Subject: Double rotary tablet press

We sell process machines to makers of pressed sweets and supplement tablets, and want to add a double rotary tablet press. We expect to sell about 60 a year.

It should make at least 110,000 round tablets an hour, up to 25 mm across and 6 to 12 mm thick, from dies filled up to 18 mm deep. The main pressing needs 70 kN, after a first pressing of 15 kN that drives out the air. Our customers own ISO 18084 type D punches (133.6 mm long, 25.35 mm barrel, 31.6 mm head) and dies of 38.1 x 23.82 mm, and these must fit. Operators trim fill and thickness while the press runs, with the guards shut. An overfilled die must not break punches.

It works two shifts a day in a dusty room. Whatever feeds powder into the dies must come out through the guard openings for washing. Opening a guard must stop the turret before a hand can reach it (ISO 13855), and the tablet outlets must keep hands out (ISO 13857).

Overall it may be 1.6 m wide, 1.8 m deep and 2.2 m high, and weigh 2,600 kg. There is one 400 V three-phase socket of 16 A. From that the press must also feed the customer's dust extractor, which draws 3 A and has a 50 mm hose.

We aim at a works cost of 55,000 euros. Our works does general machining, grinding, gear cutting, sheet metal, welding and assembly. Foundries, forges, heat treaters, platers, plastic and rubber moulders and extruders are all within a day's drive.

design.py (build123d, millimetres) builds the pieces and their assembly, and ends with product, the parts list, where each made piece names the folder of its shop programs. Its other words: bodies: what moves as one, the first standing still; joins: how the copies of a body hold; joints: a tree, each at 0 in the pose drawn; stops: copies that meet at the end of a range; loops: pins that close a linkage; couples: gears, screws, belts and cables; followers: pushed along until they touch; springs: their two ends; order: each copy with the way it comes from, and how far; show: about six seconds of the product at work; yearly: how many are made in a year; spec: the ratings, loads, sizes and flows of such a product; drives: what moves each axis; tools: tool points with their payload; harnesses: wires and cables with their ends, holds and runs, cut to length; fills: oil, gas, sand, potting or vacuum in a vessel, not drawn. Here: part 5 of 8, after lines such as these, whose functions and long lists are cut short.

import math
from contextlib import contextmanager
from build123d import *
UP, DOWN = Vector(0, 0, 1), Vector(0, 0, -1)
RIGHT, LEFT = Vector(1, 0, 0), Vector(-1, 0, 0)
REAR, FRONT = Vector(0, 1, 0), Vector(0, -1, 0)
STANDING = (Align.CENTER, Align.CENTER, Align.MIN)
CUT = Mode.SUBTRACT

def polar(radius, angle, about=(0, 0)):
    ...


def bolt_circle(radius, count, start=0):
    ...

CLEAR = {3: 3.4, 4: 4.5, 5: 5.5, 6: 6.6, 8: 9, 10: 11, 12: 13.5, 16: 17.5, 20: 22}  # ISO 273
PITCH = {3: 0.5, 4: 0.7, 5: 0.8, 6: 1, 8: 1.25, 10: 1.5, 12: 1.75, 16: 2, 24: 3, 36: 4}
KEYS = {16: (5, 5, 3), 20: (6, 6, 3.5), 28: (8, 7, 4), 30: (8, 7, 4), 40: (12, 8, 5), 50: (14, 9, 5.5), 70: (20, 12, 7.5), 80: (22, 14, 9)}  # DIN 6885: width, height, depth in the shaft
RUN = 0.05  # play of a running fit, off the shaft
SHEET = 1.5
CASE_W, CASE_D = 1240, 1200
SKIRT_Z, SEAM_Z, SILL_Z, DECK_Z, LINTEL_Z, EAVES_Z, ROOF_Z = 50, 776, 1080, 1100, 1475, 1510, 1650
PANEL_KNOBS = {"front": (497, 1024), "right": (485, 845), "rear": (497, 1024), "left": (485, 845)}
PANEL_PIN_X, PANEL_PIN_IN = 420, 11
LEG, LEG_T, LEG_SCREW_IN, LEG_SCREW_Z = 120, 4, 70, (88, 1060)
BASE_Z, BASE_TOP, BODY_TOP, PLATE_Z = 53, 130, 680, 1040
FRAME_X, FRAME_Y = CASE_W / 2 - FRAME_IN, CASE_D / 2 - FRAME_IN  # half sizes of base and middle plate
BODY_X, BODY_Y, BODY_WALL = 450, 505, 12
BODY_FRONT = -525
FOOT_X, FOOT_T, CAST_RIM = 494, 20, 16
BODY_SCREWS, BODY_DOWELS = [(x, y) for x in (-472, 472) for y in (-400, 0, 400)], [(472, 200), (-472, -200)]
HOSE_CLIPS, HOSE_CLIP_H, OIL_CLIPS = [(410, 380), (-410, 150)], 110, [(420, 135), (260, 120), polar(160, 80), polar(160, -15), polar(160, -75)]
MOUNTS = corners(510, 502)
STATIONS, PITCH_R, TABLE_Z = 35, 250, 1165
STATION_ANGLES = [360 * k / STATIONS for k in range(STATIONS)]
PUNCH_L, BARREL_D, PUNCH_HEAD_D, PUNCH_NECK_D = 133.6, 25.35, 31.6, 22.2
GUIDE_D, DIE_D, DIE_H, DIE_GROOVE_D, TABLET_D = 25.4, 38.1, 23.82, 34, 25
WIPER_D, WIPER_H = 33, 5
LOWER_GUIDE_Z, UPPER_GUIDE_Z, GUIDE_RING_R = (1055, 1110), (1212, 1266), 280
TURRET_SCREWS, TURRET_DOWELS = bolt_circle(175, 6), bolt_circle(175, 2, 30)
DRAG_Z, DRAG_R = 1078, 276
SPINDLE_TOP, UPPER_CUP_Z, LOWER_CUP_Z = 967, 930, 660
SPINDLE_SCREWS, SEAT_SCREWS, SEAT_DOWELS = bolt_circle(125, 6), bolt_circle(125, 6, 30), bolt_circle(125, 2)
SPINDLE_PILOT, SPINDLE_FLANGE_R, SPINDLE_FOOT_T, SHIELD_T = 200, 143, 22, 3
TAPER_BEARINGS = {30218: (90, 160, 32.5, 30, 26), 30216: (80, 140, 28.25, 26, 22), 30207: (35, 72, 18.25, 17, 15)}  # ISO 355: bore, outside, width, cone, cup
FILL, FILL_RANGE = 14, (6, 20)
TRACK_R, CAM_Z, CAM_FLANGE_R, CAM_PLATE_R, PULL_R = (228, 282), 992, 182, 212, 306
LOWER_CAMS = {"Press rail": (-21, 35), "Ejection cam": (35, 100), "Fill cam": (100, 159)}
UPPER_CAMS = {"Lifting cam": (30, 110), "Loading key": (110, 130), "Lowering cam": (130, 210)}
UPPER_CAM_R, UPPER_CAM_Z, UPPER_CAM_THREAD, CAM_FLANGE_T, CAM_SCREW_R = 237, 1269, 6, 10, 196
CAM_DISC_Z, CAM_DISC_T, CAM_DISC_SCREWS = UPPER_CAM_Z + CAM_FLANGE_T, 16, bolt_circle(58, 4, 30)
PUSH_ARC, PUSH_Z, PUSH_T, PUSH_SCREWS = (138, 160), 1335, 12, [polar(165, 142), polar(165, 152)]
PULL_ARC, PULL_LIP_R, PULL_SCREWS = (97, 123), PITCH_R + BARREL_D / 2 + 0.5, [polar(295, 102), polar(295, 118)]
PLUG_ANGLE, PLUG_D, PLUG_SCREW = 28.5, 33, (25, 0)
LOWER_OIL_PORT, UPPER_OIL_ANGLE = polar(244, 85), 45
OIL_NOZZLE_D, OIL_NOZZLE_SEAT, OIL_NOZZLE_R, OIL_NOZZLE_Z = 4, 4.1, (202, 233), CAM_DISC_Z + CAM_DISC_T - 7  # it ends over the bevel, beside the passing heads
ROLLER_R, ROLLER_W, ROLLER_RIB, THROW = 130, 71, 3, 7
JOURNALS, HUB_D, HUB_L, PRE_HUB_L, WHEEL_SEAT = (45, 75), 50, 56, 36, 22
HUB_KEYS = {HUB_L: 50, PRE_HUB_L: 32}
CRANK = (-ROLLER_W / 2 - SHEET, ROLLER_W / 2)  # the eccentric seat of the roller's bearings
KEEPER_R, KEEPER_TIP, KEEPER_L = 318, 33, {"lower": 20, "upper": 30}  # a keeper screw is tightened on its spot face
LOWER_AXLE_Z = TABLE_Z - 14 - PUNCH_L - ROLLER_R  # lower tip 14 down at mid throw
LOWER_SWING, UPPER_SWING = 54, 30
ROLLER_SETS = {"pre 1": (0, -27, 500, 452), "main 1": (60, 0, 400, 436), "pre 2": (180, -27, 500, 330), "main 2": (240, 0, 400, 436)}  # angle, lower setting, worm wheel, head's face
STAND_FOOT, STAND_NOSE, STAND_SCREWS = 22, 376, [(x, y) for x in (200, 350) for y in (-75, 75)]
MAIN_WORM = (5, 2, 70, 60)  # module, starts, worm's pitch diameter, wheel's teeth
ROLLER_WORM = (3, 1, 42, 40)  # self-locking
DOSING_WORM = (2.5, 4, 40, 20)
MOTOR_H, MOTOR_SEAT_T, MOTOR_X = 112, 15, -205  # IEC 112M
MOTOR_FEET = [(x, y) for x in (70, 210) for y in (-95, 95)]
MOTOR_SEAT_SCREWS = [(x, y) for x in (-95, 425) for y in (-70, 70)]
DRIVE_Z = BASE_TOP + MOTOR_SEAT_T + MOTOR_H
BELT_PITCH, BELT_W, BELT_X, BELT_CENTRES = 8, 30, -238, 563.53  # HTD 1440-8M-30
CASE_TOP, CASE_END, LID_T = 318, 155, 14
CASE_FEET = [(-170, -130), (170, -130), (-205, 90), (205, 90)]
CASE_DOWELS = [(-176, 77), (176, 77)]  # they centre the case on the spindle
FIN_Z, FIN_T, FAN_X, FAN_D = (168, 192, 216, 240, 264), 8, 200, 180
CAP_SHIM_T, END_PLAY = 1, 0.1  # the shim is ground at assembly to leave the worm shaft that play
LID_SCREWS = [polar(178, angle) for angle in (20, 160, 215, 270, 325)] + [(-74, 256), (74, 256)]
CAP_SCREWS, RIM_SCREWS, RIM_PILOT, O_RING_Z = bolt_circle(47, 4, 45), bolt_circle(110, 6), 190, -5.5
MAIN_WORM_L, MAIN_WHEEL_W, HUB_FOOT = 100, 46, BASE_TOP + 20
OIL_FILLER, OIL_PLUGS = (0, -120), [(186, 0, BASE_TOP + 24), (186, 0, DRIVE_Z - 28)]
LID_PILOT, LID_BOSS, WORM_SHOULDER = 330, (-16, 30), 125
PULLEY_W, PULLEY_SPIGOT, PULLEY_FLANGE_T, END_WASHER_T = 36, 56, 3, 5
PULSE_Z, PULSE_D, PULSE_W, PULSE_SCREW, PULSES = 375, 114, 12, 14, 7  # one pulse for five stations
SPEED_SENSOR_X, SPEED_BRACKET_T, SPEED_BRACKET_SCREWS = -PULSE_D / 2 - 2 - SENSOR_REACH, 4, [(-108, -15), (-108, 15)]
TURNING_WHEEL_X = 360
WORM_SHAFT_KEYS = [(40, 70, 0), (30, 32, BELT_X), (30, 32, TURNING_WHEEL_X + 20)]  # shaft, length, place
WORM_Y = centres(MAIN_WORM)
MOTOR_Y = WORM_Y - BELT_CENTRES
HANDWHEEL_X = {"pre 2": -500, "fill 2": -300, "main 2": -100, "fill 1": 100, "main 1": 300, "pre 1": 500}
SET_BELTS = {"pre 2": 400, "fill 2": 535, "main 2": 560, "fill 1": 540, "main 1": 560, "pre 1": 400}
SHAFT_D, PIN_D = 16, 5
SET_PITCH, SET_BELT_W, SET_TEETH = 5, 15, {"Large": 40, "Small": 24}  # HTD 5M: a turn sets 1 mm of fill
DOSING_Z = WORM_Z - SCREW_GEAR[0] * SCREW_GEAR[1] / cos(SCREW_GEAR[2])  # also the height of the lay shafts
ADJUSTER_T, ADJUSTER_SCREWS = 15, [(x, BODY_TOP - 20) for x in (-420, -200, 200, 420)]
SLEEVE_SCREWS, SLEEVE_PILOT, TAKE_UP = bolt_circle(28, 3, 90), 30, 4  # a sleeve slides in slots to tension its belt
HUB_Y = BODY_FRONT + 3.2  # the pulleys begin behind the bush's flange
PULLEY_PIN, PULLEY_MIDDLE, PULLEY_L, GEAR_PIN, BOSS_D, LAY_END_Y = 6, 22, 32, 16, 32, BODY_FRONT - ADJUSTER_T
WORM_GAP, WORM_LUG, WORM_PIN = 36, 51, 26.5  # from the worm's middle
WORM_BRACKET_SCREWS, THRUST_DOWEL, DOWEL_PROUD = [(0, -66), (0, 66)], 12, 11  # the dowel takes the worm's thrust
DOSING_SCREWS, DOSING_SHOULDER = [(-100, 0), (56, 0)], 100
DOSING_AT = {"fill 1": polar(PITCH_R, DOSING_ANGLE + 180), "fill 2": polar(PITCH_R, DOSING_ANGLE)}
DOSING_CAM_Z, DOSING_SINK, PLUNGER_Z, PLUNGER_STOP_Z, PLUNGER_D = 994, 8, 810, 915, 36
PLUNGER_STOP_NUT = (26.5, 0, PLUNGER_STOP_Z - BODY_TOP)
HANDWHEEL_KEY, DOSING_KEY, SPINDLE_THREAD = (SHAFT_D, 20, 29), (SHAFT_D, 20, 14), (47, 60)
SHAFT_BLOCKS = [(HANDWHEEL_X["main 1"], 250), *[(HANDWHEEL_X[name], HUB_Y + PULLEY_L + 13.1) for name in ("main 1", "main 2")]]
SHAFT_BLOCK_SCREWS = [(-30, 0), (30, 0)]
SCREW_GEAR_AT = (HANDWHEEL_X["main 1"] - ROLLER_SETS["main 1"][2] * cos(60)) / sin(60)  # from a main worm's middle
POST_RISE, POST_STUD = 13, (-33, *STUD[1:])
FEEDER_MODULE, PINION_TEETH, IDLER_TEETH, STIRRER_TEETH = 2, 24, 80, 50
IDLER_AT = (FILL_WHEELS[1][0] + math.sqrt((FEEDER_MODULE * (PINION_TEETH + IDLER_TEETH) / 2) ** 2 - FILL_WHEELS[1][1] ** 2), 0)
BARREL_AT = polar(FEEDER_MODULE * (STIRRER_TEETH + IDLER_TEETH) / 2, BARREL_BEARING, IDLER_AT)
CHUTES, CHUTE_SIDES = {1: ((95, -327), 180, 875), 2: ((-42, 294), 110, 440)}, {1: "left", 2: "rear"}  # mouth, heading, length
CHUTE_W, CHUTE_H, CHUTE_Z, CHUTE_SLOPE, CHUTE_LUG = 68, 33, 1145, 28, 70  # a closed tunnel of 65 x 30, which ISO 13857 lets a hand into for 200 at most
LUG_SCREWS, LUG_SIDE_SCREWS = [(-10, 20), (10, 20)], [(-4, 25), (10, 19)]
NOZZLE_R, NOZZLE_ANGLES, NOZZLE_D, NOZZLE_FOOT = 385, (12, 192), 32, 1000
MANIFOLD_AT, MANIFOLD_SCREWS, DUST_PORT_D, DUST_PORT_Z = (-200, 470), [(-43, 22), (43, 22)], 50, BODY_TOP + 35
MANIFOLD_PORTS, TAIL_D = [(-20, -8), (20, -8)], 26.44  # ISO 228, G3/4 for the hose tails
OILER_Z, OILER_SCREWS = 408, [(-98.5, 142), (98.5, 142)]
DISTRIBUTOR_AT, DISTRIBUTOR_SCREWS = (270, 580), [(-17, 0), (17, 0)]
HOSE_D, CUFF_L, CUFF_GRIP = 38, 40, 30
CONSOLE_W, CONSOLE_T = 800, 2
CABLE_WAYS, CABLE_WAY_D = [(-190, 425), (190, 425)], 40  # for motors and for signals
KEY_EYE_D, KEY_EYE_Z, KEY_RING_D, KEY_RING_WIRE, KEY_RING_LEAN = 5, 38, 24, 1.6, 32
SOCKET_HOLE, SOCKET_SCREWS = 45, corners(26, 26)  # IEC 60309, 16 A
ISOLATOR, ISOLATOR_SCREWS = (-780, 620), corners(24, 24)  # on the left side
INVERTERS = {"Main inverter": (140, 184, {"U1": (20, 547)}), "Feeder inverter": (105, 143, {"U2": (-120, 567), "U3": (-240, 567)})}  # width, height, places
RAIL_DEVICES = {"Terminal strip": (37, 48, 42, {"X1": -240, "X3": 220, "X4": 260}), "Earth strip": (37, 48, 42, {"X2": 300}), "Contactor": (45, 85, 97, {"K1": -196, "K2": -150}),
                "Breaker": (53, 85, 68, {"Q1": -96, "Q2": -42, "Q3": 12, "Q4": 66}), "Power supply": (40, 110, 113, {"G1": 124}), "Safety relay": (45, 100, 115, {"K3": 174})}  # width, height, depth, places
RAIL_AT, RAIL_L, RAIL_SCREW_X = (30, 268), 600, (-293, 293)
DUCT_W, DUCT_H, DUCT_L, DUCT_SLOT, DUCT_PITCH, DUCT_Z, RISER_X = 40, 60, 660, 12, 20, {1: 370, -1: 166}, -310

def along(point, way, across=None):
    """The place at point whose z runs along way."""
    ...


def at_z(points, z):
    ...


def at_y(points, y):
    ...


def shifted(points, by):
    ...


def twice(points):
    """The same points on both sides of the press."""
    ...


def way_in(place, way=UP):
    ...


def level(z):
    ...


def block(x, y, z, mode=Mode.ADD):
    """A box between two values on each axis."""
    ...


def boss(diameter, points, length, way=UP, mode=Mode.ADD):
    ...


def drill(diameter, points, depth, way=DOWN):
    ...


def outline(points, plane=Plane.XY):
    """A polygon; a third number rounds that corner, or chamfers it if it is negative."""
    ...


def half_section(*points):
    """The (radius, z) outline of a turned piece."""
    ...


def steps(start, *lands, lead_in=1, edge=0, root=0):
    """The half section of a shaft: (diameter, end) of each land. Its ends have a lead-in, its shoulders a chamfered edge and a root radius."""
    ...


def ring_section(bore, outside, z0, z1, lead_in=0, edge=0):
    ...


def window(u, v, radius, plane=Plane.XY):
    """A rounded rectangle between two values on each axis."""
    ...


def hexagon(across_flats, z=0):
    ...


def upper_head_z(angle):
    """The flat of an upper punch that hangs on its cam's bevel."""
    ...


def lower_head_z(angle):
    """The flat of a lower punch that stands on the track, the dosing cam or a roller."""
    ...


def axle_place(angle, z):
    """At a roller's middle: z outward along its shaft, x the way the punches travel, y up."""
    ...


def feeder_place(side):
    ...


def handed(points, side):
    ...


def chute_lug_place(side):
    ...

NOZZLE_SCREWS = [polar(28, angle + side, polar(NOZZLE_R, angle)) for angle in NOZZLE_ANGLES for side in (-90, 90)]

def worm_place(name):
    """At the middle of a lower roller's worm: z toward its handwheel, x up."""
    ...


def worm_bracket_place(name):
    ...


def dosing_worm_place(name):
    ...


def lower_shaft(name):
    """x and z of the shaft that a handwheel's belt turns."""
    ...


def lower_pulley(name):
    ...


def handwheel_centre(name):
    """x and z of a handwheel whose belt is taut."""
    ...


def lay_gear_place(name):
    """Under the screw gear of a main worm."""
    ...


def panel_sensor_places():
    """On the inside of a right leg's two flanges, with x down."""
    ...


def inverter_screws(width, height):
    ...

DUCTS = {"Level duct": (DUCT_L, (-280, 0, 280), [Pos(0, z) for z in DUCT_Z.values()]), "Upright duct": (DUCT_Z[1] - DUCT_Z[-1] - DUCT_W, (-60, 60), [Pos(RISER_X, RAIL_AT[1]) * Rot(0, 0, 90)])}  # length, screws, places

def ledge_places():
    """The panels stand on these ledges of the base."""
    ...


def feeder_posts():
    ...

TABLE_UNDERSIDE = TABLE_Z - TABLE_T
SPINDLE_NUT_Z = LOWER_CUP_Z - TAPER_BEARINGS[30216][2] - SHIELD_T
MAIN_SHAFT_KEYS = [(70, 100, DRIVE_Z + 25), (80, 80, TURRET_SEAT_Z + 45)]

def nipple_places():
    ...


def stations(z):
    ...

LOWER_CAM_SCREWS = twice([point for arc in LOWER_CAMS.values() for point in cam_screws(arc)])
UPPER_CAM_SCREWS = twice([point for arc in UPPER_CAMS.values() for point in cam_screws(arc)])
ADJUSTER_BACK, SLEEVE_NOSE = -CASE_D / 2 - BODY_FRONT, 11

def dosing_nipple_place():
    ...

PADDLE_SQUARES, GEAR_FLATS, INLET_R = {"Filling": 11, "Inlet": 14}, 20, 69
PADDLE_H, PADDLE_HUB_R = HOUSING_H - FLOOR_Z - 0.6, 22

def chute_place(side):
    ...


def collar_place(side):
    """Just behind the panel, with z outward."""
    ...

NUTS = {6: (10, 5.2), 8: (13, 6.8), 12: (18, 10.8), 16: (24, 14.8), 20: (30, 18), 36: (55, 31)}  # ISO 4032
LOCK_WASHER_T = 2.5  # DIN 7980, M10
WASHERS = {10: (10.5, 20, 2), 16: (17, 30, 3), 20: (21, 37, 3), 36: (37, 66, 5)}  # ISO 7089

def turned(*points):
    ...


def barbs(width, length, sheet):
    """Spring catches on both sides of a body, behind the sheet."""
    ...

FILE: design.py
def make_key_ring():
    with BuildPart() as ring:
        Torus(KEY_RING_D / 2, KEY_RING_WIRE / 2)
    return ring.part


def make_stop_collar():
    return turned((0, -18), (11, -18), (11, 0), (30, 0), (30, 1), (15, 1), (15, 14, 1.5), (11.8, 14), (11.8, 2), (0, 2))  # M22 x 1


def make_stop_head():
    return turned((0, 6), (11.7, 6), (11.7, 20), (17.5, 22), (17.5, 33, 5), (0, 33))


def make_display():
    with BuildPart() as display:
        extrude(window((-50, 50), (-26, 26), 3), 8)
        block((-40, 40), (-17, 17), (7, 8), CUT)
        block((-45.9, 45.9), (-22.4, 22.4), (-65, 0))
        barbs(92, 20, CONSOLE_T)
    return display.part


def socket_flange():
    extrude(window((-31, 31), (-31, 31), 4), 5)
    boss(43, [(0, 0, 0)], 30, DOWN)
    drill(CLEAR[4], at_z(SOCKET_SCREWS, 5), 5)


def make_outlet_socket():
    with BuildPart() as socket:
        socket_flange()
        revolve(half_section((0, 5), (26, 5), (26, 40), (30, 40), (30, 48, 3), (0, 48)))
        block((-11, 11), (20, 37), (26, 46))  # the lid's hinge
        block((-7, 7), (-36, -25), (43, 47))  # its thumb tab
    return socket.part


def make_mains_inlet():
    with BuildPart() as inlet:
        socket_flange()
        revolve(ring_section(44, 49, 5, 42))
    return inlet.part


def make_connector_nose():
    """Its lid stands open."""
    with BuildPart() as nose:
        revolve(half_section((24.5, 7), (29, 7), (29, 55), (0, 55), (0, 42), (24.5, 42)))
        block((-11, 11), (26, 50), (8, 30))
        block((-11, 11), (48, 76), (12, 19))
        boss(66, [(0, 100, 12)], 8)
        block((-7, 7), (128, 138), (14, 18))
    return nose.part


def make_connector_grip():
    with BuildPart() as grip:
        revolve(half_section((0, 55), (29, 55), (28, 85, 30), (21, 122), (19, 122), (19, 126), (21, 126), (20, 146, 4), (9, 151), (0, 151)))
        drill(10, at_z(bolt_circle(23.5, 8, 22.5), 151), 21)  # flutes of the gland nut
    return grip.part


def make_isolator_plate():
    with BuildPart() as plate:
        extrude(window((-32, 32), (-32, 32), 5), 6)
        drill(CLEAR[4], at_z(ISOLATOR_SCREWS, 6), 6)
        drill(10.1, [(0, 0, 6)], 6)
    return plate.part


def make_isolator_handle():
    with BuildPart() as handle:
        revolve(steps(-CONSOLE_T + 0.1, (10, 6.05), (46, 14)))
        extrude(window((-6, 6), (-26, 26), 4, level(12)), 20)
    return handle.part


def make_isolator_switch():
    with BuildPart() as switch:
        extrude(window((-30, 30), (-30, 30), 4, level(-CONSOLE_T)), -62)
        drill(4, at_z(ISOLATOR_SCREWS, -CONSOLE_T), 12)  # M4
    return switch.part


def make_filter(depth):
    with BuildPart() as unit:
        extrude(window((-74, 74), (-74, 74), 6), 16)
        block((-61.9, 61.9), (-61.9, 61.9), (-depth, 0))
        barbs(124, 60, CONSOLE_T)
        for y in range(-54, 55, 18):
            block((-62, 62), (y - 4, y + 4), (10, 16), CUT)  # louvres
    return unit.part


def make_inverter(name):
    width, height, _ = INVERTERS[name]
    with BuildPart() as inverter:
        block((-width / 2, width / 2), (-height / 2, height / 2), (0, 5))
        extrude(window((-width / 2, width / 2), (12 - height / 2, height / 2 - 12), 4), 158)
        drill(5, at_z(inverter_screws(width, height), 5), 5)
    return inverter.part


def make_top_hat_rail():
    """IEC 60715, 35 x 7.5."""
    half = [(13.5, 0), (13.5, 6.5), (17.5, 6.5), (17.5, 7.5), (12.5, 7.5), (12.5, 1)]
    with BuildPart() as rail:
        extrude(outline([*half, *[(-y, z) for y, z in half[::-1]]], Plane.YZ), RAIL_L / 2, both=True)
        drill(5.2, [(x, 0, 1) for x in RAIL_SCREW_X], 1)
    return rail.part


def make_rail_device(name):
    width, height, depth, *_ = RAIL_DEVICES[name]
    half = [(17.5, 7.5), (17.5, 6.5), (17, 6.5), (17.6, 3), (height / 2, 3), (height / 2, 0.7 * depth), (22.5, 0.7 * depth), (22.5, depth)]
    with BuildPart() as device:
        extrude(outline([*half, *[(-y, z) for y, z in half[::-1]]], Plane.YZ), width / 2, both=True)
    return device.part


# ---------------------------------------------------------------- Bought: what holds cables and hoses

SADDLE_H = 6


def make_duct(name):
    """Slotted; its fingers are broken out where the upright duct joins."""
    length, holes, _ = DUCTS[name]
    half = [(DUCT_W / 2, 0), (DUCT_W / 2, DUCT_H - 5), (DUCT_W / 2 - 1.8, DUCT_H - 4), (DUCT_W / 2 - 1.8, DUCT_H - 2), (DUCT_W / 2 - 1.2, DUCT_H - 1.5), (DUCT_W / 2 - 1.8, DUCT_H), (DUCT_W / 2 - 3, DUCT_H),
            (DUCT_W / 2 - 3, DUCT_H - 5), (DUCT_W / 2 - 1.5, DUCT_H - 6), (DUCT_W / 2 - 1.5, 2)]
    with BuildPart() as duct:
        extrude(outline([*half, *[(-y, z) for y, z in half[::-1]]], Plane.YZ), length / 2, both=True)
        with Locations((0, 0, 10)), GridLocations(DUCT_PITCH, 0, (length - DUCT_PITCH) // (2 * DUCT_PITCH) * 2 + 1, 1):
            Box(DUCT_SLOT, DUCT_W, DUCT_H, align=STANDING, mode=CUT)
        if length == DUCT_L:
            block((RISER_X - DUCT_W / 2, RISER_X + DUCT_W / 2 - 4), (-DUCT_W, DUCT_W), (10, DUCT_H), CUT)
        drill(CLEAR[4], [(x, 0, 2) for x in holes], 2)
    return duct.part


def make_duct_cover(name):
    half = [(DUCT_W / 2 - 1.2, 0), (DUCT_W / 2 - 1.2, -1.5), (DUCT_W / 2 - 1.8, -2), (DUCT_W / 2 - 1.2, -3.5), (DUCT_W / 2, -3.5), (DUCT_W / 2, 1.5)]
    with BuildPart() as cover:
        extrude(outline([*half, *[(-y, z) for y, z in half[::-1]]], Plane.YZ), DUCTS[name][0] / 2, both=True)
    return cover.part


def tie_saddle():
    """The cable lies on it along x."""
    block((-7, 7), (-4, 4), (2, SADDLE_H))
    block((-2.6, 2.6), (-4, 4), (2, 4), CUT)


def make_stuck_tie_mount():
    with BuildPart() as mount:
        extrude(window((-14, 14), (-14, 14), 2), 2)
        tie_saddle()
    return mount.part


def make_screwed_tie_mount():
    with BuildPart() as mount:
        revolve(steps(-9, (6, 0), (17, 2), lead_in=0.3))  # M6
        tie_saddle()
    return mount.part


def make_grommet():
    """It grips the console's back and the panel behind it."""
    r, sheets = CABLE_WAY_D / 2, CONSOLE_T + SHEET
    return turned((r - 4, -3, 1.5), (r + 3, -3, 1.5), (r + 3, 0), (r, 0), (r, sheets), (r + 3, sheets), (r + 3, sheets + 3, 1.5), (r - 4, sheets + 3, 1.5))


def make_earth_stud():
    with BuildPart() as stud:
        revolve(steps(0, (13, 3), (6, 15), lead_in=0.5))  # M6
    return stud.part


def make_earth_tab():
    """DIN 46244, 6.3 x 0.8."""
    with BuildPart() as tab:
        extrude(outline([(-8, 0), (0, 0), (0, 5), (10, 5), (10, 5.8), (-0.8, 5.8), (-0.8, 0.8), (-8, 0.8)], Plane.XZ), 3.15, both=True)
    return tab.part


def make_hose_cuff():
    """z = 0 at the end of the tube that it is pushed on."""
    with BuildPart() as cuff:
        revolve(ring_section(NOZZLE_D - 0.4, HOSE_D + 1, -CUFF_GRIP, CUFF_L - CUFF_GRIP, 0.8))
    return cuff.part


def make_hose_clamp():
    """DIN 3017, band 9 x 0.7, drawn tight into its cuff; the worm lies along x."""
    band = HOSE_D + 2
    with BuildPart() as clamp:
        Cylinder(band / 2, 9)
        block((-8, 8), (HOSE_D / 2 - 2, band / 2 + 4), (-4.5, 4.5))
        boss(10, [(-9, band / 2 + 4, 0)], 18, RIGHT)  # worm housing
        extrude(along((9, band / 2 + 4, 0), RIGHT) * hexagon(7), 5)
        Cylinder(band / 2 - 0.7, 12, mode=CUT)
    return clamp.part


def make_hose_clip():
    """The hose runs along x."""
    with BuildPart() as clip:
        boss(6, [(0, 0, -12)], HOSE_CLIP_H)  # M6
        for z in (0, HOSE_CLIP_H - HOSE_D / 2 - 8):
            extrude(hexagon(10, z), 7)
        boss(HOSE_D + 5, [(-10, 0, HOSE_CLIP_H)], 20, RIGHT)
        drill(HOSE_D, [(-10, 0, HOSE_CLIP_H)], 20, RIGHT)
    return clip.part


# ---------------------------------------------------------------- Fitting
# Each copy is entered once, in the order of assembly, with its place, the body it moves with and the way it comes in.

PLACES, STANDARD, BODIES, SENSORS, DEVICES = {}, {}, {"frame": []}, {}, {}
JOINS, JOINTS, STOPS, LOOPS, COUPLES, FOLLOWERS, SPRINGS, DRIVES, ORDER = [], [], [], [], [], [], [], [], []
BENCH = [ORDER]
HERE = Location()
HALVES = [Rot(0, 0, 0), Rot(0, 0, 180)]
SCREW_STANDARDS = {"Cap": "ISO4762", "Button": "ISO7380", "Hex": "ISO4017", "Set": "ISO4026"}


def xyz(vector):
    return [round(value, 6) for value in Vector(vector)]


def copy_of(piece, place, body="frame"):
    PLACES.setdefault(piece, []).append(place)
    BODIES.setdefault(body, []).append(last(piece))
    return last(piece)


def last(piece):
    return f"{piece}-{len(PLACES[piece])}"


def every(*pieces):
    return [f"{piece}-{k + 1}" for piece in pieces for k in range(len(PLACES[piece]))]


def place_of(copy):
    piece, _, number = copy.rpartition("-")
    return PLACES[piece][int(number) - 1]


def copies(piece, shape):
    return [place * shape for place in PLACES[piece]]


def step(names, *moves):
    way = {"path": [xyz(move) for move in moves]} if len(moves) > 1 else {"from": xyz(moves[0].normalized()), "travel": round(moves[0].length, 1)} if moves else {}
    BENCH[-1].append({"put": names, **(way if BENCH[-1] else {})})


def put_all(piece, places, *moves, body="frame", **joins):
    """Copies that go in together; moves are in the piece's own frame."""
    names = [copy_of(piece, place, body) for place in places]
    step(names, *[way_in(places[0], move) for move in moves])
    JOINS.extend([name, other, kind] for name in names for kind, other in joins.items())
    return names


def put(piece, place, *moves, **how):
    return put_all(piece, [place], *moves, **how)[0]


def put_unit(parts, place, *moves):
    """The parts of one bought unit, as {piece: body}."""
    names = [copy_of(piece, place, body) for piece, body in parts.items()]
    step(names, *[way_in(place, move) for move in moves])
    return names


def wind(piece, place, body="frame", how="wound"):
    """A soft piece, which has no straight way in."""
    BENCH[-1].append({"put": [copy_of(piece, place, body)], "in_place": how})
    return last(piece)


@contextmanager
def group(name, *moves):
    BENCH.append([])
    yield
    built = BENCH.pop()
    BENCH[-1].append({"group": name, "steps": built})
    step([f"@{name}"], *moves)


def bench_of(copy, steps):
    """The steps among which a copy is put, and its own step's number."""
    for k, entry in enumerate(steps):
        found = (steps, k) if copy in entry.get("put", ()) else bench_of(copy, entry.get("steps", ()))
        if found:
            return found


def put_early(host, piece, place, *moves, **joins):
    """Goes onto its host on the bench, or as soon as that stands."""
    name, (steps, k) = put(piece, place, *moves, **joins), bench_of(host, ORDER)
    steps.insert(k + 1 if steps is ORDER else len(steps), ORDER.pop())
    return name


def screws(d, length, points, way=UP, frame=HERE, kind="Cap", body="frame", singly=False, then=()):
    """Screws with their heads toward way; then: further moves of the way out, in the same frame."""
    if singly:
        return [screws(d, length, [point], way, frame, kind, body, then=then)[0] for point in points]
    piece = f"{kind} screw M{d}x{length}"
    STANDARD[piece] = {"bought": f"{SCREW_STANDARDS[kind]} M{d}x{length}", "finish": "stainless steel"}
    names = [copy_of(piece, frame * along(point, way), body) for point in points]
    step(names, *[way_in(frame, move) for move in (way * (length + 1), *then)])
    return names


def washers(d, points, way=UP, frame=HERE, body="frame", travel=5):
    STANDARD[f"Washer M{d}"] = {"bought": f"ISO7089 M{d}"}
    return put_all(f"Washer M{d}", [frame * along(point, way) for point in points], UP * travel, body=body)


def nuts(d, points, way, travel, frame=HERE, pitch=""):
    STANDARD[f"Nut M{d}"] = {"bought": f"ISO4032 M{d}{pitch}"}
    return put_all(f"Nut M{d}", [frame * along(point, way) for point in points], UP * travel)


def dowels(d, length, places, **how):
    STANDARD[f"Dowel {d}x{length}"] = {"bought": f"ISO2338 {d}x{length}"}
    return put_all(f"Dowel {d}x{length}", places, UP * (length + 1), **how)


def cross_pin(place, z, hub, body, way=REAR):
    dowels(PIN_D, BOSS_D, [place * along(Vector(0, 0, z) - way * (BOSS_D / 2), way)], body=body, press=hub)


def key(shaft, length, z, place, seat, body):
    width, height, depth = KEYS[shaft]
    piece = f"Key {width}x{height}x{length}"
    STANDARD[piece] = {"bought": f"parallel key DIN6885 A {width} x {height} x {length}, steel C45", "material": "steel C45", "finish": "steel"}
    put(piece, place * along((shaft / 2 - depth, 0, z), RIGHT, UP), UP * (height + 1), body=body, press=seat)


def joint(name, kind, on, place, moves=None, **more):
    """A joint along the z of its place; it moves the body of its own name."""
    JOINTS.append({"name": name, "type": kind, "on": on, "moves": moves or name, "at": xyz(place.position), "axis": xyz(way_in(place)), **more})


def stop(name, values, *between):
    STOPS.extend({"joint": name, "at": value, "between": list(between)} for value in values)


def couple(follows, drive, ratio, *between):
    COUPLES.append({"follows": follows, "drive": drive, "ratio": ratio, "between": list(between)})


def worm_ratio(pair, worm, wheel):
    """Turns of the wheel for one of its right-handed worm, each about the z of its place."""
    return -math.copysign(pair[1] / pair[3], way_in(wheel).cross(worm.position - wheel.position).dot(way_in(worm)))


def taper_bearing(size, place, body, travel, shaft):
    _, cone = put_unit({f"Cup {size}": "frame", f"Cone {size}": body}, place, DOWN * travel)
    JOINS.append([cone, shaft, "press"])


def ball_bearing(size, z, travel, *seats):
    rings = put_unit({f"Outer ring {size}": "frame", f"Inner ring {size}": "turret"}, Pos(0, 0, z), UP * travel)
    JOINS.extend([ring, seat, "press"] for ring, seat in zip(rings, seats) if seat)


def pulley_screw(place, z, body):
    put("Pulley washer", place * Pos(0, 0, z), UP * 10, body=body)
    put("Lock washer M10", place * Pos(0, 0, z + END_WASHER_T), UP * 10, body=body)
    screws(10, 25, [(0, 0, z + END_WASHER_T + LOCK_WASHER_T)], UP, place, body=body)


def eccentric_screw(place, z, body):
    put("Eccentric washer", place * Pos(0, 0, z), UP * 15, body=body)
    screws(10, 25, [(0, 0, z + END_WASHER_T)], UP, place, body=body)


def fit_base():
    base = put("Base", HERE)
    for mount in at_z(MOUNTS, BASE_Z):
        put_unit({"Mount cup": "frame", "Mount pad": "frame", "Mount stud": "frame"}, Pos(mount), DOWN * 150)
    washers(20, at_z(MOUNTS, BASE_TOP), travel=60)
    nuts(20, at_z(MOUNTS, BASE_TOP + WASHERS[20][2]), UP, 60, pitch="x1.5")
    dowels(6, 16, [place * Pos(0, PANEL_PIN_IN, -12) for place in ledge_places()], press=base)
    dowels(12, 40, [Pos(point) for point in at_z(BODY_DOWELS, BASE_TOP - 20)], press=base)
    dowels(12, 24, [Pos(point) for point in at_z(CASE_DOWELS, BASE_TOP - 13)], press=base)


def fit_main_drive():
    worm_at, wheel_at = along((0, WORM_Y, DRIVE_Z), RIGHT, FRONT), Pos(0, 0, DRIVE_Z)
    with group("reducer", UP * 300):
        case = put("Gear case", HERE)
        ball_bearing(6018, HUB_FOOT, 200, case, "Wheel hub-1")
        with group("worm wheel", UP * 200):
            put("Wheel hub", wheel_at, body="turret")
            wheel = put("Main wheel", wheel_at, UP * 130, body="turret")
            screws(10, 30, at_z(RIM_SCREWS, 8), UP, wheel_at, body="turret")
        worm = put("Main worm", worm_at, LEFT * 14, FRONT * 150, body="worm shaft")
        with group("keyed worm shaft", LEFT * 620):
            shaft = put("Worm shaft", worm_at, body="worm shaft")
            key(*WORM_SHAFT_KEYS[0], worm_at, shaft, "worm shaft")
        put("Worm spacer", worm_at * Pos(0, 0, MAIN_WORM_L / 2), UP * 360, body="worm shaft")
        for way in (LEFT, RIGHT):
            end = along(Vector(0, WORM_Y, DRIVE_Z) + way * (CASE_END + CAP_SHIM_T), way, UP)
            taper_bearing(30207, along(Vector(0, WORM_Y, DRIVE_Z) + way * (WORM_SHOULDER + TAPER_BEARINGS[30207][2]), -way), "worm shaft", 300, shaft)
            with group(f"worm cap {way.X:+.0f}", way * 280):
                cap = put("Worm cap", end)
                put("Shaft seal 35", end * along((0, 0, 12), DOWN), DOWN * 10, press=cap)
                put("Cap shim", end * Pos(0, 0, -CAP_SHIM_T), DOWN * 15)
                put("Cap O-ring", end * Pos(0, 0, O_RING_Z), DOWN * 12)
            screws(8, 25, at_z(CAP_SCREWS, 12), UP, end)
        ball_bearing(6018, CASE_TOP - 16, 60, "Gear case lid-1", "Wheel hub-1")
        with group("sealed lid", UP * 80):
            lid = put("Gear case lid", Pos(0, 0, CASE_TOP))
            put("Shaft seal 90", along((0, 0, CASE_TOP + 30), DOWN), DOWN * 15, press=lid)
        screws(8, 30, at_z(LID_SCREWS, CASE_TOP + LID_T))
        for piece, point in zip(("Drain plug", "Sight glass"), OIL_PLUGS):
            put(piece, along(point, RIGHT), UP * 50)
        put("Breather plug", Pos(*OIL_FILLER, CASE_TOP + LID_T), UP * 40)
        put("Speed bracket", Pos(0, 0, CASE_TOP + LID_T), UP * 40)
        screws(6, 16, at_z(SPEED_BRACKET_SCREWS, CASE_TOP + LID_T + SPEED_BRACKET_T))
        SENSORS["speed"] = put("Sensor", along((SPEED_SENSOR_X, 0, PULSE_Z), LEFT), UP * 40)
        put("Shaft fan", worm_at * Pos(0, 0, FAN_X), UP * 230, body="worm shaft", clamp=shaft)
        for seat in WORM_SHAFT_KEYS[1:]:
            key(*seat, worm_at, shaft, "worm shaft")
        driven = put("Worm pulley", worm_at * Pos(0, 0, BELT_X), DOWN * 50, body="worm shaft")
        pulley_screw(along((BELT_X, WORM_Y, DRIVE_Z), LEFT), 20, "worm shaft")
        put("Turning wheel", worm_at * Pos(0, 0, TURNING_WHEEL_X), UP * 50, body="worm shaft")
        pulley_screw(worm_at, TURNING_WHEEL_X + 40, "worm shaft")
    screws(12, 45, at_z(CASE_FEET, BASE_TOP + FOOT_T))

    seat, rotor_at = Pos(MOTOR_X, MOTOR_Y, BASE_TOP + MOTOR_SEAT_T), along((MOTOR_X, MOTOR_Y, DRIVE_Z), LEFT, UP)
    with group("seated motor", UP * 300):
        put("Motor seat", seat * Pos(0, 0, -MOTOR_SEAT_T))
        motor = [copy_of("Main motor", seat), copy_of("Main motor shaft", rotor_at, "motor")]
        step(motor, UP * 50)
        screws(10, 25, at_z(MOTOR_FEET, 14), UP, seat)
        key(28, 50, 30, rotor_at, motor[1], "motor")
        pulley_at = rotor_at * Pos(0, 0, MOTOR_X - BELT_X)
        with group("flanged pulley", LEFT * 70):
            driver = put("Motor pulley", pulley_at, body="motor")
            for way in (UP, DOWN):
                put("Pulley flange", pulley_at * along(way * (PULLEY_W / 2), way), UP * 20, body="motor", press=driver)
        pulley_screw(rotor_at, 60.5, "motor")
    washers(10, at_z(MOTOR_SEAT_SCREWS, 0), UP, seat)
    screws(10, 40, at_z(MOTOR_SEAT_SCREWS, WASHERS[10][2]), UP, seat)
    belt = wind("Belt", along((BELT_X, WORM_Y, DRIVE_Z), LEFT, FRONT))  # endless: laid over both pulleys while the motor's seat is slid in

    joint("turret", "hinge", "frame", Pos(0, 0, UPPER_CUP_Z))
    joint("worm shaft", "hinge", "frame", worm_at)
    joint("motor", "hinge", "frame", rotor_at)
    couple("worm shaft", "turret", 1 / worm_ratio(MAIN_WORM, worm_at, wheel_at), worm, wheel)
    COUPLES.append({"follows": "motor", "drive": "worm shaft", "between": [driver, driven], "belt": belt})
    DRIVES.append({"joint": "turret", "by": motor, "rated": 990, "peak": 1480, "speed": 180, "brake": True})  # 4 kW through belt and worm, 48:1 at 78% efficiency

    put("Body", HERE, UP * 350)
    screws(16, 50, at_z(BODY_SCREWS, BASE_TOP + FOOT_T))
    oiler_at = Pos(BODY_X, 0, OILER_Z) * Rot(0, 0, 90)
    put("Oiler", oiler_at, FRONT * 200)
    screws(6, 16, at_y(OILER_SCREWS, -6), FRONT, oiler_at)
    distributor_at = along((BODY_X, *DISTRIBUTOR_AT), RIGHT, REAR)
    put("Oil distributor", distributor_at, UP * 40)
    screws(6, 30, at_z(DISTRIBUTOR_SCREWS, 18), UP, distributor_at)


def fit_spindle():
    with group("spindle", UP * 850):
        shaft = put("Main shaft", HERE, body="turret")
        taper_bearing(30218, Pos(0, 0, UPPER_CUP_Z), "turret", 760, shaft)
        housing = put("Spindle housing", HERE, DOWN * 760)
        dowels(8, 30, [Pos(point) for point in at_z(SEAT_DOWELS, SPINDLE_TOP - 15)], press=housing)
        put_all("Grease nipple", nipple_places(), UP * 10)
        put_unit({"Cup 30216": "frame", "Cone 30216": "turret"}, along((0, 0, LOWER_CUP_Z), DOWN), UP * 460)
        put("Grease shield", Pos(0, 0, SPINDLE_NUT_Z), DOWN * 430, body="turret")
        put("Lock nut M80", along((0, 0, SPINDLE_NUT_Z), DOWN), UP * 430, body="turret")
        put("Pulse wheel", Pos(0, 0, PULSE_Z), DOWN * 180, body="turret")
        screws(8, 16, [((RUN - 70) / 2 - 16, 0, PULSE_Z + PULSE_SCREW)], LEFT, kind="Set", body="turret")
        for seat in MAIN_SHAFT_KEYS:
            key(*seat, HERE, shaft, "turret")
    screws(12, 45, at_z(SPINDLE_SCREWS, BODY_TOP + SPINDLE_FOOT_T), singly=True)


def fit_worm(piece, spindle_piece, place, holder, body, *way_out):
    """A small worm between two bushes, pinned to its spindle."""
    for way in (UP, DOWN):
        put("Flanged bush", place * along(way * -WORM_GAP, way, RIGHT), UP * 14, press=holder)
    worm = put(piece, place, *way_out, body=body)
    put(spindle_piece, place, UP * (2 * WORM_LUG + 40), body=body)
    cross_pin(place, WORM_PIN, worm, body, FRONT)
    return worm


def handwheel_place(name):
    return along(*at_y([handwheel_centre(name)], -CASE_D / 2), FRONT, RIGHT if name in DOSING_AT else UP)


def fit_dosing_unit(name, end):
    foot, worm_at = Pos(*DOSING_AT[name], BODY_TOP), dosing_worm_place(name)
    screw_at, plunger_at, body = Pos(*DOSING_AT[name], DOSING_Z), Pos(*DOSING_AT[name], PLUNGER_Z), f"{name} screw"
    with group(f"{name} unit", (FRONT if end == "Front" else REAR) * 1150):
        housing = put("Dosing housing", foot)
        put("Grease nipple", foot * dosing_nipple_place(), UP * 10)
        screw = put("Dosing screw", screw_at, UP * 250, body=body)
        key(*DOSING_KEY, screw_at, screw, body)
        wheel = put("Dosing worm wheel", screw_at, DOWN * 80, body=body)
        put("Dosing washer", screw_at * Pos(0, 0, -12), DOWN * 45, body=body)
        screws(6, 12, [(0, 0, -12)], DOWN, screw_at, body=body)
        worm = fit_worm("Dosing worm", f"{end} dosing spindle", worm_at, housing, f"{name} worm", LEFT * 6, REAR * -75)
        plunger = put("Dosing plunger", plunger_at, UP * 150, body=f"{name} depth")
        keeper = screws(8, 20, [(34.2, 0, PLUNGER_STOP_Z - BODY_TOP)], RIGHT, foot, "Set")[0]
        nuts(8, [PLUNGER_STOP_NUT], RIGHT, 10, foot)
    screws(10, 35, at_z(DOSING_SCREWS, 15), UP, foot)

    ratio, rise = worm_ratio(DOSING_WORM, worm_at, screw_at), -PITCH[24] / 360
    travel = [FILL - depth for depth in FILL_RANGE[::-1]]
    joint(f"{name} handwheel", "hinge", "frame", handwheel_place(name), range=sorted(value / rise / ratio * SET_TEETH["Small"] / SET_TEETH["Large"] for value in travel))
    joint(f"{name} worm", "hinge", "frame", worm_at)
    joint(body, "hinge", "frame", screw_at)
    joint(f"{name} depth", "slide", "frame", plunger_at, range=travel)
    couple(body, f"{name} worm", ratio, wheel, worm)
    couple(f"{name} depth", body, rise, plunger, screw)
    stop(f"{name} depth", travel, plunger, keeper)


def fit_roller(name, eccentric_piece, axle, setting, keeper_way):
    """A roller on its eccentric between two cheeks; returns the roller, the eccentric and its keeper screw."""
    shaft_at = axle * Rot(0, 0, setting)
    middle, body = shaft_at * Pos(THROW, 0, 0), f"{name} eccentric"
    with group(f"{name} roller on bearings", UP * 260):
        roller = put("Roller", middle, body=f"{name} roller")
        for way in (DOWN, UP):
            put_unit({"Roller outer ring": f"{name} roller", "Roller inner ring": body}, middle * along(way * (ROLLER_RIB / 2), way), UP * 30)
            JOINS.append([last("Roller outer ring"), roller, "press"])
        put("Roller spacer", middle * Pos(0, 0, CRANK[0]), DOWN * 10, body=body)
    shaft = put(eccentric_piece, shaft_at, UP * 290, body=body)
    length = KEEPER_L[name.split()[0]]
    keeper = screws(10, length, [keeper_way * (KEEPER_TIP + length) + UP * (KEEPER_R - PITCH_R)], keeper_way, axle)[0]
    joint(f"{name} roller", "hinge", body, middle)
    return roller, shaft, keeper

def fit_lower_roller(name):
    angle, setting, wheel_r, _ = ROLLER_SETS[name]
    axle, worm_at, body, main = axle_place(angle, LOWER_AXLE_Z), worm_place(name), f"lower {name} eccentric", name.startswith("main")
    dowels(THRUST_DOWEL, 2 * THRUST_DOWEL, [worm_bracket_place(name) * Pos(0, 0, DOWEL_PROUD - 2 * THRUST_DOWEL)], press="Body-1")
    with group(f"{name} worm in its bracket", UP * (DOWEL_PROUD + 0.3), way_in(worm_at, DOWN) * 20, UP * 650):
        bracket = put("Worm bracket", worm_bracket_place(name))
        worm = fit_worm("Roller worm", "Main worm spindle" if main else "Pre worm spindle", worm_at, bracket, f"{name} worm", RIGHT * 50)
        if main:
            gear_at = worm_at * Pos(0, 0, SCREW_GEAR_AT)
            cross_pin(gear_at, GEAR_PIN, put("Screw gear", gear_at, UP * 40, body=f"{name} worm"), f"{name} worm")
            couple(f"{name} worm", f"{name} lay shaft", -1, last("Screw gear"), BODIES[f"{name} lay shaft"][1])
    screws(10, 35, at_z(WORM_BRACKET_SCREWS, 15), UP, worm_bracket_place(name), then=(RIGHT * 70, UP * 600))
    under_lay_gear = [UP * 10, way_in(worm_at, DOWN) * 25] if name == "main 1" else []
    with group(f"{name} stand", *under_lay_gear, UP * 650):
        put("Roller stand", Rot(0, 0, angle))
        _, shaft, keeper = fit_roller(f"lower {name}", "Lower main eccentric" if main else "Lower pre eccentric", axle, setting, REAR)
        wheel_at = axle * Rot(0, 0, setting) * Pos(0, 0, wheel_r - PITCH_R)
        key(HUB_D, HUB_KEYS[HUB_L], HUB_L / 2 - WHEEL_SEAT, wheel_at, shaft, body)
        wheel = put("Roller worm wheel", wheel_at, UP * 65, body=body)
        eccentric_screw(wheel_at, HUB_L - WHEEL_SEAT, body)
    screws(12, 40, at_z(STAND_SCREWS, BODY_TOP + STAND_FOOT), UP, Rot(0, 0, angle))

    ratio, swing = worm_ratio(ROLLER_WORM, worm_at, wheel_at), [-LOWER_SWING - setting, LOWER_SWING - setting]
    joint(f"{name} handwheel", "hinge", "frame", handwheel_place(name), range=sorted(value / ratio * (-1 if main else 1) for value in swing))
    joint(f"{name} worm", "hinge", "frame", worm_at)
    joint(body, "hinge", "frame", axle, range=swing)
    couple(body, f"{name} worm", ratio, wheel, worm)
    stop(body, swing, shaft, keeper)


def fit_lay_shafts():
    for k, (x, y) in enumerate(SHAFT_BLOCKS, 1):
        with group(f"bushed shaft block {k}", UP * 650):
            holder = put("Shaft block", Pos(x, y, BODY_TOP))
            put("Flanged bush", along((x, y - 10, DOSING_Z), FRONT), UP * 15, press=holder)
        screws(8, 30, at_z(shifted(SHAFT_BLOCK_SCREWS, (x, y)), BODY_TOP + 12))
    for name, shaft in (("main 1", "Long lay shaft"), ("main 2", "Short lay shaft")):
        body, gear_at = f"{name} lay shaft", lay_gear_place(name)
        put(shaft, gear_at, UP * 900, body=body)
        cross_pin(gear_at, GEAR_PIN, put("Screw gear", gear_at, DOWN * 40, body=body), body)
        joint(body, "hinge", "frame", gear_at)


def fit_adjusters():
    fit_lower_roller("pre 1")
    fit_lower_roller("pre 2")
    fit_dosing_unit("fill 1", "Front")
    fit_lay_shafts()
    fit_lower_roller("main 1")
    fit_lower_roller("main 2")
    fit_dosing_unit("fill 2", "Rear")
    driven, pulleys = {name: f"{name} lay shaft" if name.startswith("main") else f"{name} worm" for name in HANDWHEEL_X}, {name: [] for name in HANDWHEEL_X}

    def fit_pulley(name, size, x, z, body, move):
        place = along((x, HUB_Y, z), REAR, way_in(handwheel_place(name), RIGHT))
        pulleys[name].append(put(f"{size} adjuster pulley", place, move, body=body))
        cross_pin(place, PULLEY_PIN, pulleys[name][-1], body, FRONT)

    for name, body in driven.items():
        fit_pulley(name, lower_pulley(name), *lower_shaft(name), body, DOWN * 110)
    with group("adjuster plate with spindles", FRONT * 130):
        plate = put("Adjuster plate", along((0, BODY_FRONT, 0), FRONT, RIGHT))
        put_all("Flanged bush", [along(point, REAR) for point in at_y(map(lower_shaft, HANDWHEEL_X), BODY_FRONT)], UP * 20, press=plate)
        for name in HANDWHEEL_X:
            sleeve_at = along(handwheel_place(name).position, FRONT, RIGHT)
            housing = put("Handwheel sleeve", sleeve_at, UP * 100)
            screws(6, 25, at_z(SLEEVE_SCREWS, ADJUSTER_BACK), DOWN, sleeve_at)
            for face, way in ((ADJUSTER_BACK, DOWN), (SLEEVE_NOSE, UP)):
                put("Flanged bush", sleeve_at * along((0, 0, face), way), UP * 40, press=housing)
            put("Handwheel spindle", handwheel_place(name), UP * 130, body=f"{name} handwheel")
            fit_pulley(name, "Plain", *handwheel_centre(name), f"{name} handwheel", UP * 40)
    screws(12, 35, at_y(ADJUSTER_SCREWS, BODY_FRONT - ADJUSTER_T), FRONT)
    for name in HANDWHEEL_X:
        top, bottom = [Vector(point) for point in at_y([handwheel_centre(name), lower_shaft(name)], HUB_Y + PULLEY_MIDDLE)]
        belt = wind(f"Adjuster belt {SET_BELTS[name]}", along(top, REAR, bottom - top))  # endless: hung on its lower pulley before the plate comes
        COUPLES.append({"follows": driven[name], "drive": f"{name} handwheel", "between": pulleys[name], "belt": belt})


def fit_lower_cams():
    with group("sealed cam seat", UP * 350):
        seat = put("Cam seat", HERE)
        put("Shaft seal 110", along((0, 0, CAM_Z), DOWN), DOWN * 15, press=seat)
    screws(10, 40, at_z(SEAT_SCREWS, CAM_Z))
    for half, name in zip(HALVES, ("fill 2", "fill 1")):
        put("Dosing cam", half, UP * 330, body=f"{name} depth", press=BODIES[f"{name} depth"][0])
        plug_at = half * Rot(0, 0, PLUG_ANGLE) * Pos(PITCH_R, 0, CAM_Z)
        with group(f"plugged rail before {name}", UP * 330):
            put("Press rail", half)
            put("Loading plug", plug_at, DOWN * 25)
            screws(6, 16, [(*PLUG_SCREW, -6)], DOWN, plug_at)
        with group(f"oiled cam before {name}", UP * 330):
            put("Ejection cam", half)
            put("Oil fitting", half * along((*LOWER_OIL_PORT, CAM_Z), DOWN), UP * 10)
    put_all("Fill cam", HALVES, UP * 330)
    screws(8, 30, at_z(LOWER_CAM_SCREWS, CAM_Z + CAM_FLANGE_T))


def fit_punches(which, head_z, way, tracks):
    """Each punch slides in its guide and rides on the tracks."""
    heights = [head_z(angle) for angle in range(0, 180, 2)]
    names = []
    for station, angle in enumerate(STATION_ANGLES, 1):
        body, z = f"{which.lower()} punch {station}", head_z(angle) + 0.02
        names.append(copy_of(f"{which} punch", along((*polar(PITCH_R, angle), z), way), body))
        joint(body, "slide", "turret", Pos(*polar(PITCH_R, angle), z + way.Z * PUNCH_L / 2), range=[min(min(heights) - z, 0), max(max(heights) - z, 0)])
        FOLLOWERS.append({"joint": body, "between": [names[-1], *tracks], "toward": -1})
    step(names, way * -(PUNCH_L + 10))


def fit_lower_turret():
    with group("lower turret with punches", UP * 320):
        lower = put("Lower turret", HERE, body="turret")
        put_all("Punch wiper", [Pos(point) for point in stations(LOWER_GUIDE_Z[1] - WIPER_H)], UP * 45, body="turret", press=lower)
        dowels(10, 60, [Pos(point) for point in at_z(TURRET_DOWELS, TABLE_UNDERSIDE - 15)], body="turret", press=lower)
        fit_punches("Lower", lower_head_z, UP, every(*LOWER_CAMS, "Loading plug", "Dosing cam", "Roller"))
        for angle in STATION_ANGLES:
            put("Drag plug", Rot(0, 0, angle) * along((PITCH_R + BARREL_D / 2, 0, DRAG_Z), RIGHT), UP * 30, body="turret")
        wind("Drag band", Pos(0, 0, DRAG_Z), "turret")  # endless: stretched over the turret into its groove
    put("Lock nut M70", Pos(0, 0, TABLE_UNDERSIDE), UP * 180, body="turret")
    for half in HALVES:
        put("Pull down cam", half, Vector(polar(60, sum(PULL_ARC) / 2)))
    screws(8, 40, at_z(twice(PULL_SCREWS), SPINDLE_TOP), DOWN, singly=True)


def fit_deck():
    put("Middle plate", HERE, UP * 280)
    for turn, half in zip((0, 180), HALVES):
        for piece, hand in (("Left leg", 1), ("Right leg", -1)):
            corner = half * Pos(hand * FRAME_X, FRAME_Y, 0)
            with group(f"{piece.lower()} {turn}", way_in(half, RIGHT) * (hand * 150)):
                leg = put(piece, corner)
                put("Panel boss", half * along((hand * PANEL_KNOBS["front"][0], FRAME_Y + LEG_T, PANEL_KNOBS["front"][1]), REAR), UP * 10, weld=leg)
                put("Panel boss", half * along((hand * (FRAME_X + LEG_T), *PANEL_KNOBS["right"]), RIGHT * hand), UP * 10, weld=leg)
                if piece == "Right leg":
                    for side, place in zip(("right", "front") if turn else ("left", "rear"), panel_sensor_places()):
                        SENSORS[f"{side} panel"] = put("Panel sensor", corner * place, UP * 30)
            screws(10, 20, [(hand * LEG_T, -LEG_SCREW_IN, z) for z in LEG_SCREW_Z], RIGHT * hand, corner)
            screws(10, 20, [(-hand * LEG_SCREW_IN, LEG_T, z) for z in LEG_SCREW_Z], REAR, corner)
    with group("deck with shroud", UP * 250):
        deck = put("Deck", Pos(0, 0, DECK_Z))
        put("Shroud", Pos(0, 0, DECK_Z), UP * 10, weld=deck)
    for k, point in enumerate(feeder_posts(), 1):
        with group(f"feeder post {k} with nut", UP * 230):
            put("Feeder post", Pos(*point, DECK_Z + POST_RISE))
            nuts(12, [(*point, DECK_Z + NUTS[12][1])], DOWN, 35)


def fit_upper_turret():
    with group("die table with dies", UP * 200):
        put("Die table", HERE, body="turret")
        put_all("Die", [Pos(point) for point in stations(TABLE_Z - DIE_H)], UP * 45, body="turret")
        for angle in STATION_ANGLES:
            screws(12, 20, [(PITCH_R + DIE_GROOVE_D / 2 + 20, 0, TABLE_Z - DIE_H / 2)], RIGHT, Rot(0, 0, angle), "Set", "turret")
    with group("upper turret with wipers", UP * 200):
        upper = put("Upper turret", HERE, body="turret")
        put_all("Punch wiper", [Pos(point) for point in stations(UPPER_GUIDE_Z[0])], DOWN * 65, body="turret", press=upper)
    screws(12, 120, at_z(TURRET_SCREWS, UPPER_GUIDE_Z[0] + 23), body="turret")


def fit_upper_cams():
    ball_bearing(6212, CAM_DISC_Z, 30, None, "Main shaft-1")
    with group("cam disc with cams", UP * 60):
        disc = put("Cam disc", HERE)
        for half in HALVES:
            put("Oil nozzle", half * Rot(0, 0, UPPER_OIL_ANGLE) * along((OIL_NOZZLE_R[0], 0, OIL_NOZZLE_Z), RIGHT), UP * 15, glue=disc)
        for piece in UPPER_CAMS:
            put_all(piece, HALVES, DOWN * 70)
        screws(UPPER_CAM_THREAD, 25, at_z(UPPER_CAM_SCREWS, CAM_DISC_Z + CAM_DISC_T))
        put_all("Oil fitting", [Pos(point) for point in at_z(bolt_circle(CAM_SCREW_R, 2, UPPER_OIL_ANGLE), CAM_DISC_Z + CAM_DISC_T)], UP * 10)
    fit_punches("Upper", upper_head_z, DOWN, every(*UPPER_CAMS))
    put_all("Push down cam", HALVES, UP * 60)
    screws(8, 25, at_z(twice(PUSH_SCREWS), PUSH_Z + 12))


def fit_chutes_and_extraction():
    for side, piece in zip(CHUTES, ("Left chute", "Rear chute")):
        put("Chute lug", chute_lug_place(side), UP * 100)
        screws(6, 40, at_z(LUG_SCREWS, 30), UP, chute_lug_place(side))
        with group(f"closed {piece.lower()}", way_in(chute_place(side), RIGHT) * (CHUTES[side][2] + 30)):
            trough = put(piece, chute_place(side))
            put(f"{piece} cover", chute_place(side) * Pos(0, 0, CHUTE_H - SHEET), UP * 20, weld=trough)
            put(f"{piece} collar", collar_place(side), way_in(collar_place(side).inverse() * chute_place(side), RIGHT) * 160, weld=trough)
        screws(5, 10, at_y(LUG_SIDE_SCREWS, -SHEET), FRONT, chute_lug_place(side), "Button")
    for angle in NOZZLE_ANGLES:
        with group(f"nozzle {angle}", UP * 380):
            foot = Rot(0, 0, angle) * Pos(NOZZLE_R, 0, DECK_Z)
            nozzle = put("Dust nozzle", foot)
            put("Nozzle flange", foot, DOWN * 110, weld=nozzle)
    screws(6, 16, at_z(NOZZLE_SCREWS, DECK_Z + 3))
    manifold_at = Pos(*MANIFOLD_AT, BODY_TOP)
    with group("manifold with ports", REAR * 220):
        manifold = put("Dust manifold", manifold_at)
        put("Dust port", manifold_at * along((0, 13, DUST_PORT_Z - BODY_TOP), REAR), UP * 30, glue=manifold)
        put_all("Hose tail", [manifold_at * Pos(*port, 70) * Rot(0, 0, 30) for port in MANIFOLD_PORTS], UP * 20)
    screws(8, 90, at_z(MANIFOLD_SCREWS, 70), UP, manifold_at)


def meshed(centre, teeth, other, other_teeth):
    """The place of a gear that meshes with one which has a tooth on +x."""
    bearing = math.degrees(math.atan2(centre[1] - other[1], centre[0] - other[0]))
    return Pos(*centre, 0) * Rot(0, 0, bearing + 180 + (180 + bearing * other_teeth) / teeth)


def stirrer_place(side):
    return feeder_place(side) * meshed(handed([BARREL_AT], side)[0], STIRRER_TEETH, IDLER_AT, IDLER_TEETH)


def fit_paddle(which, place, body):
    put(f"{which} paddle", place, DOWN * 20, body=body)
    screws(5, 16, [(0, PADDLE_SQUARES[which] / 2 + 16, PADDLE_H / 2)], REAR, place, "Set", body)
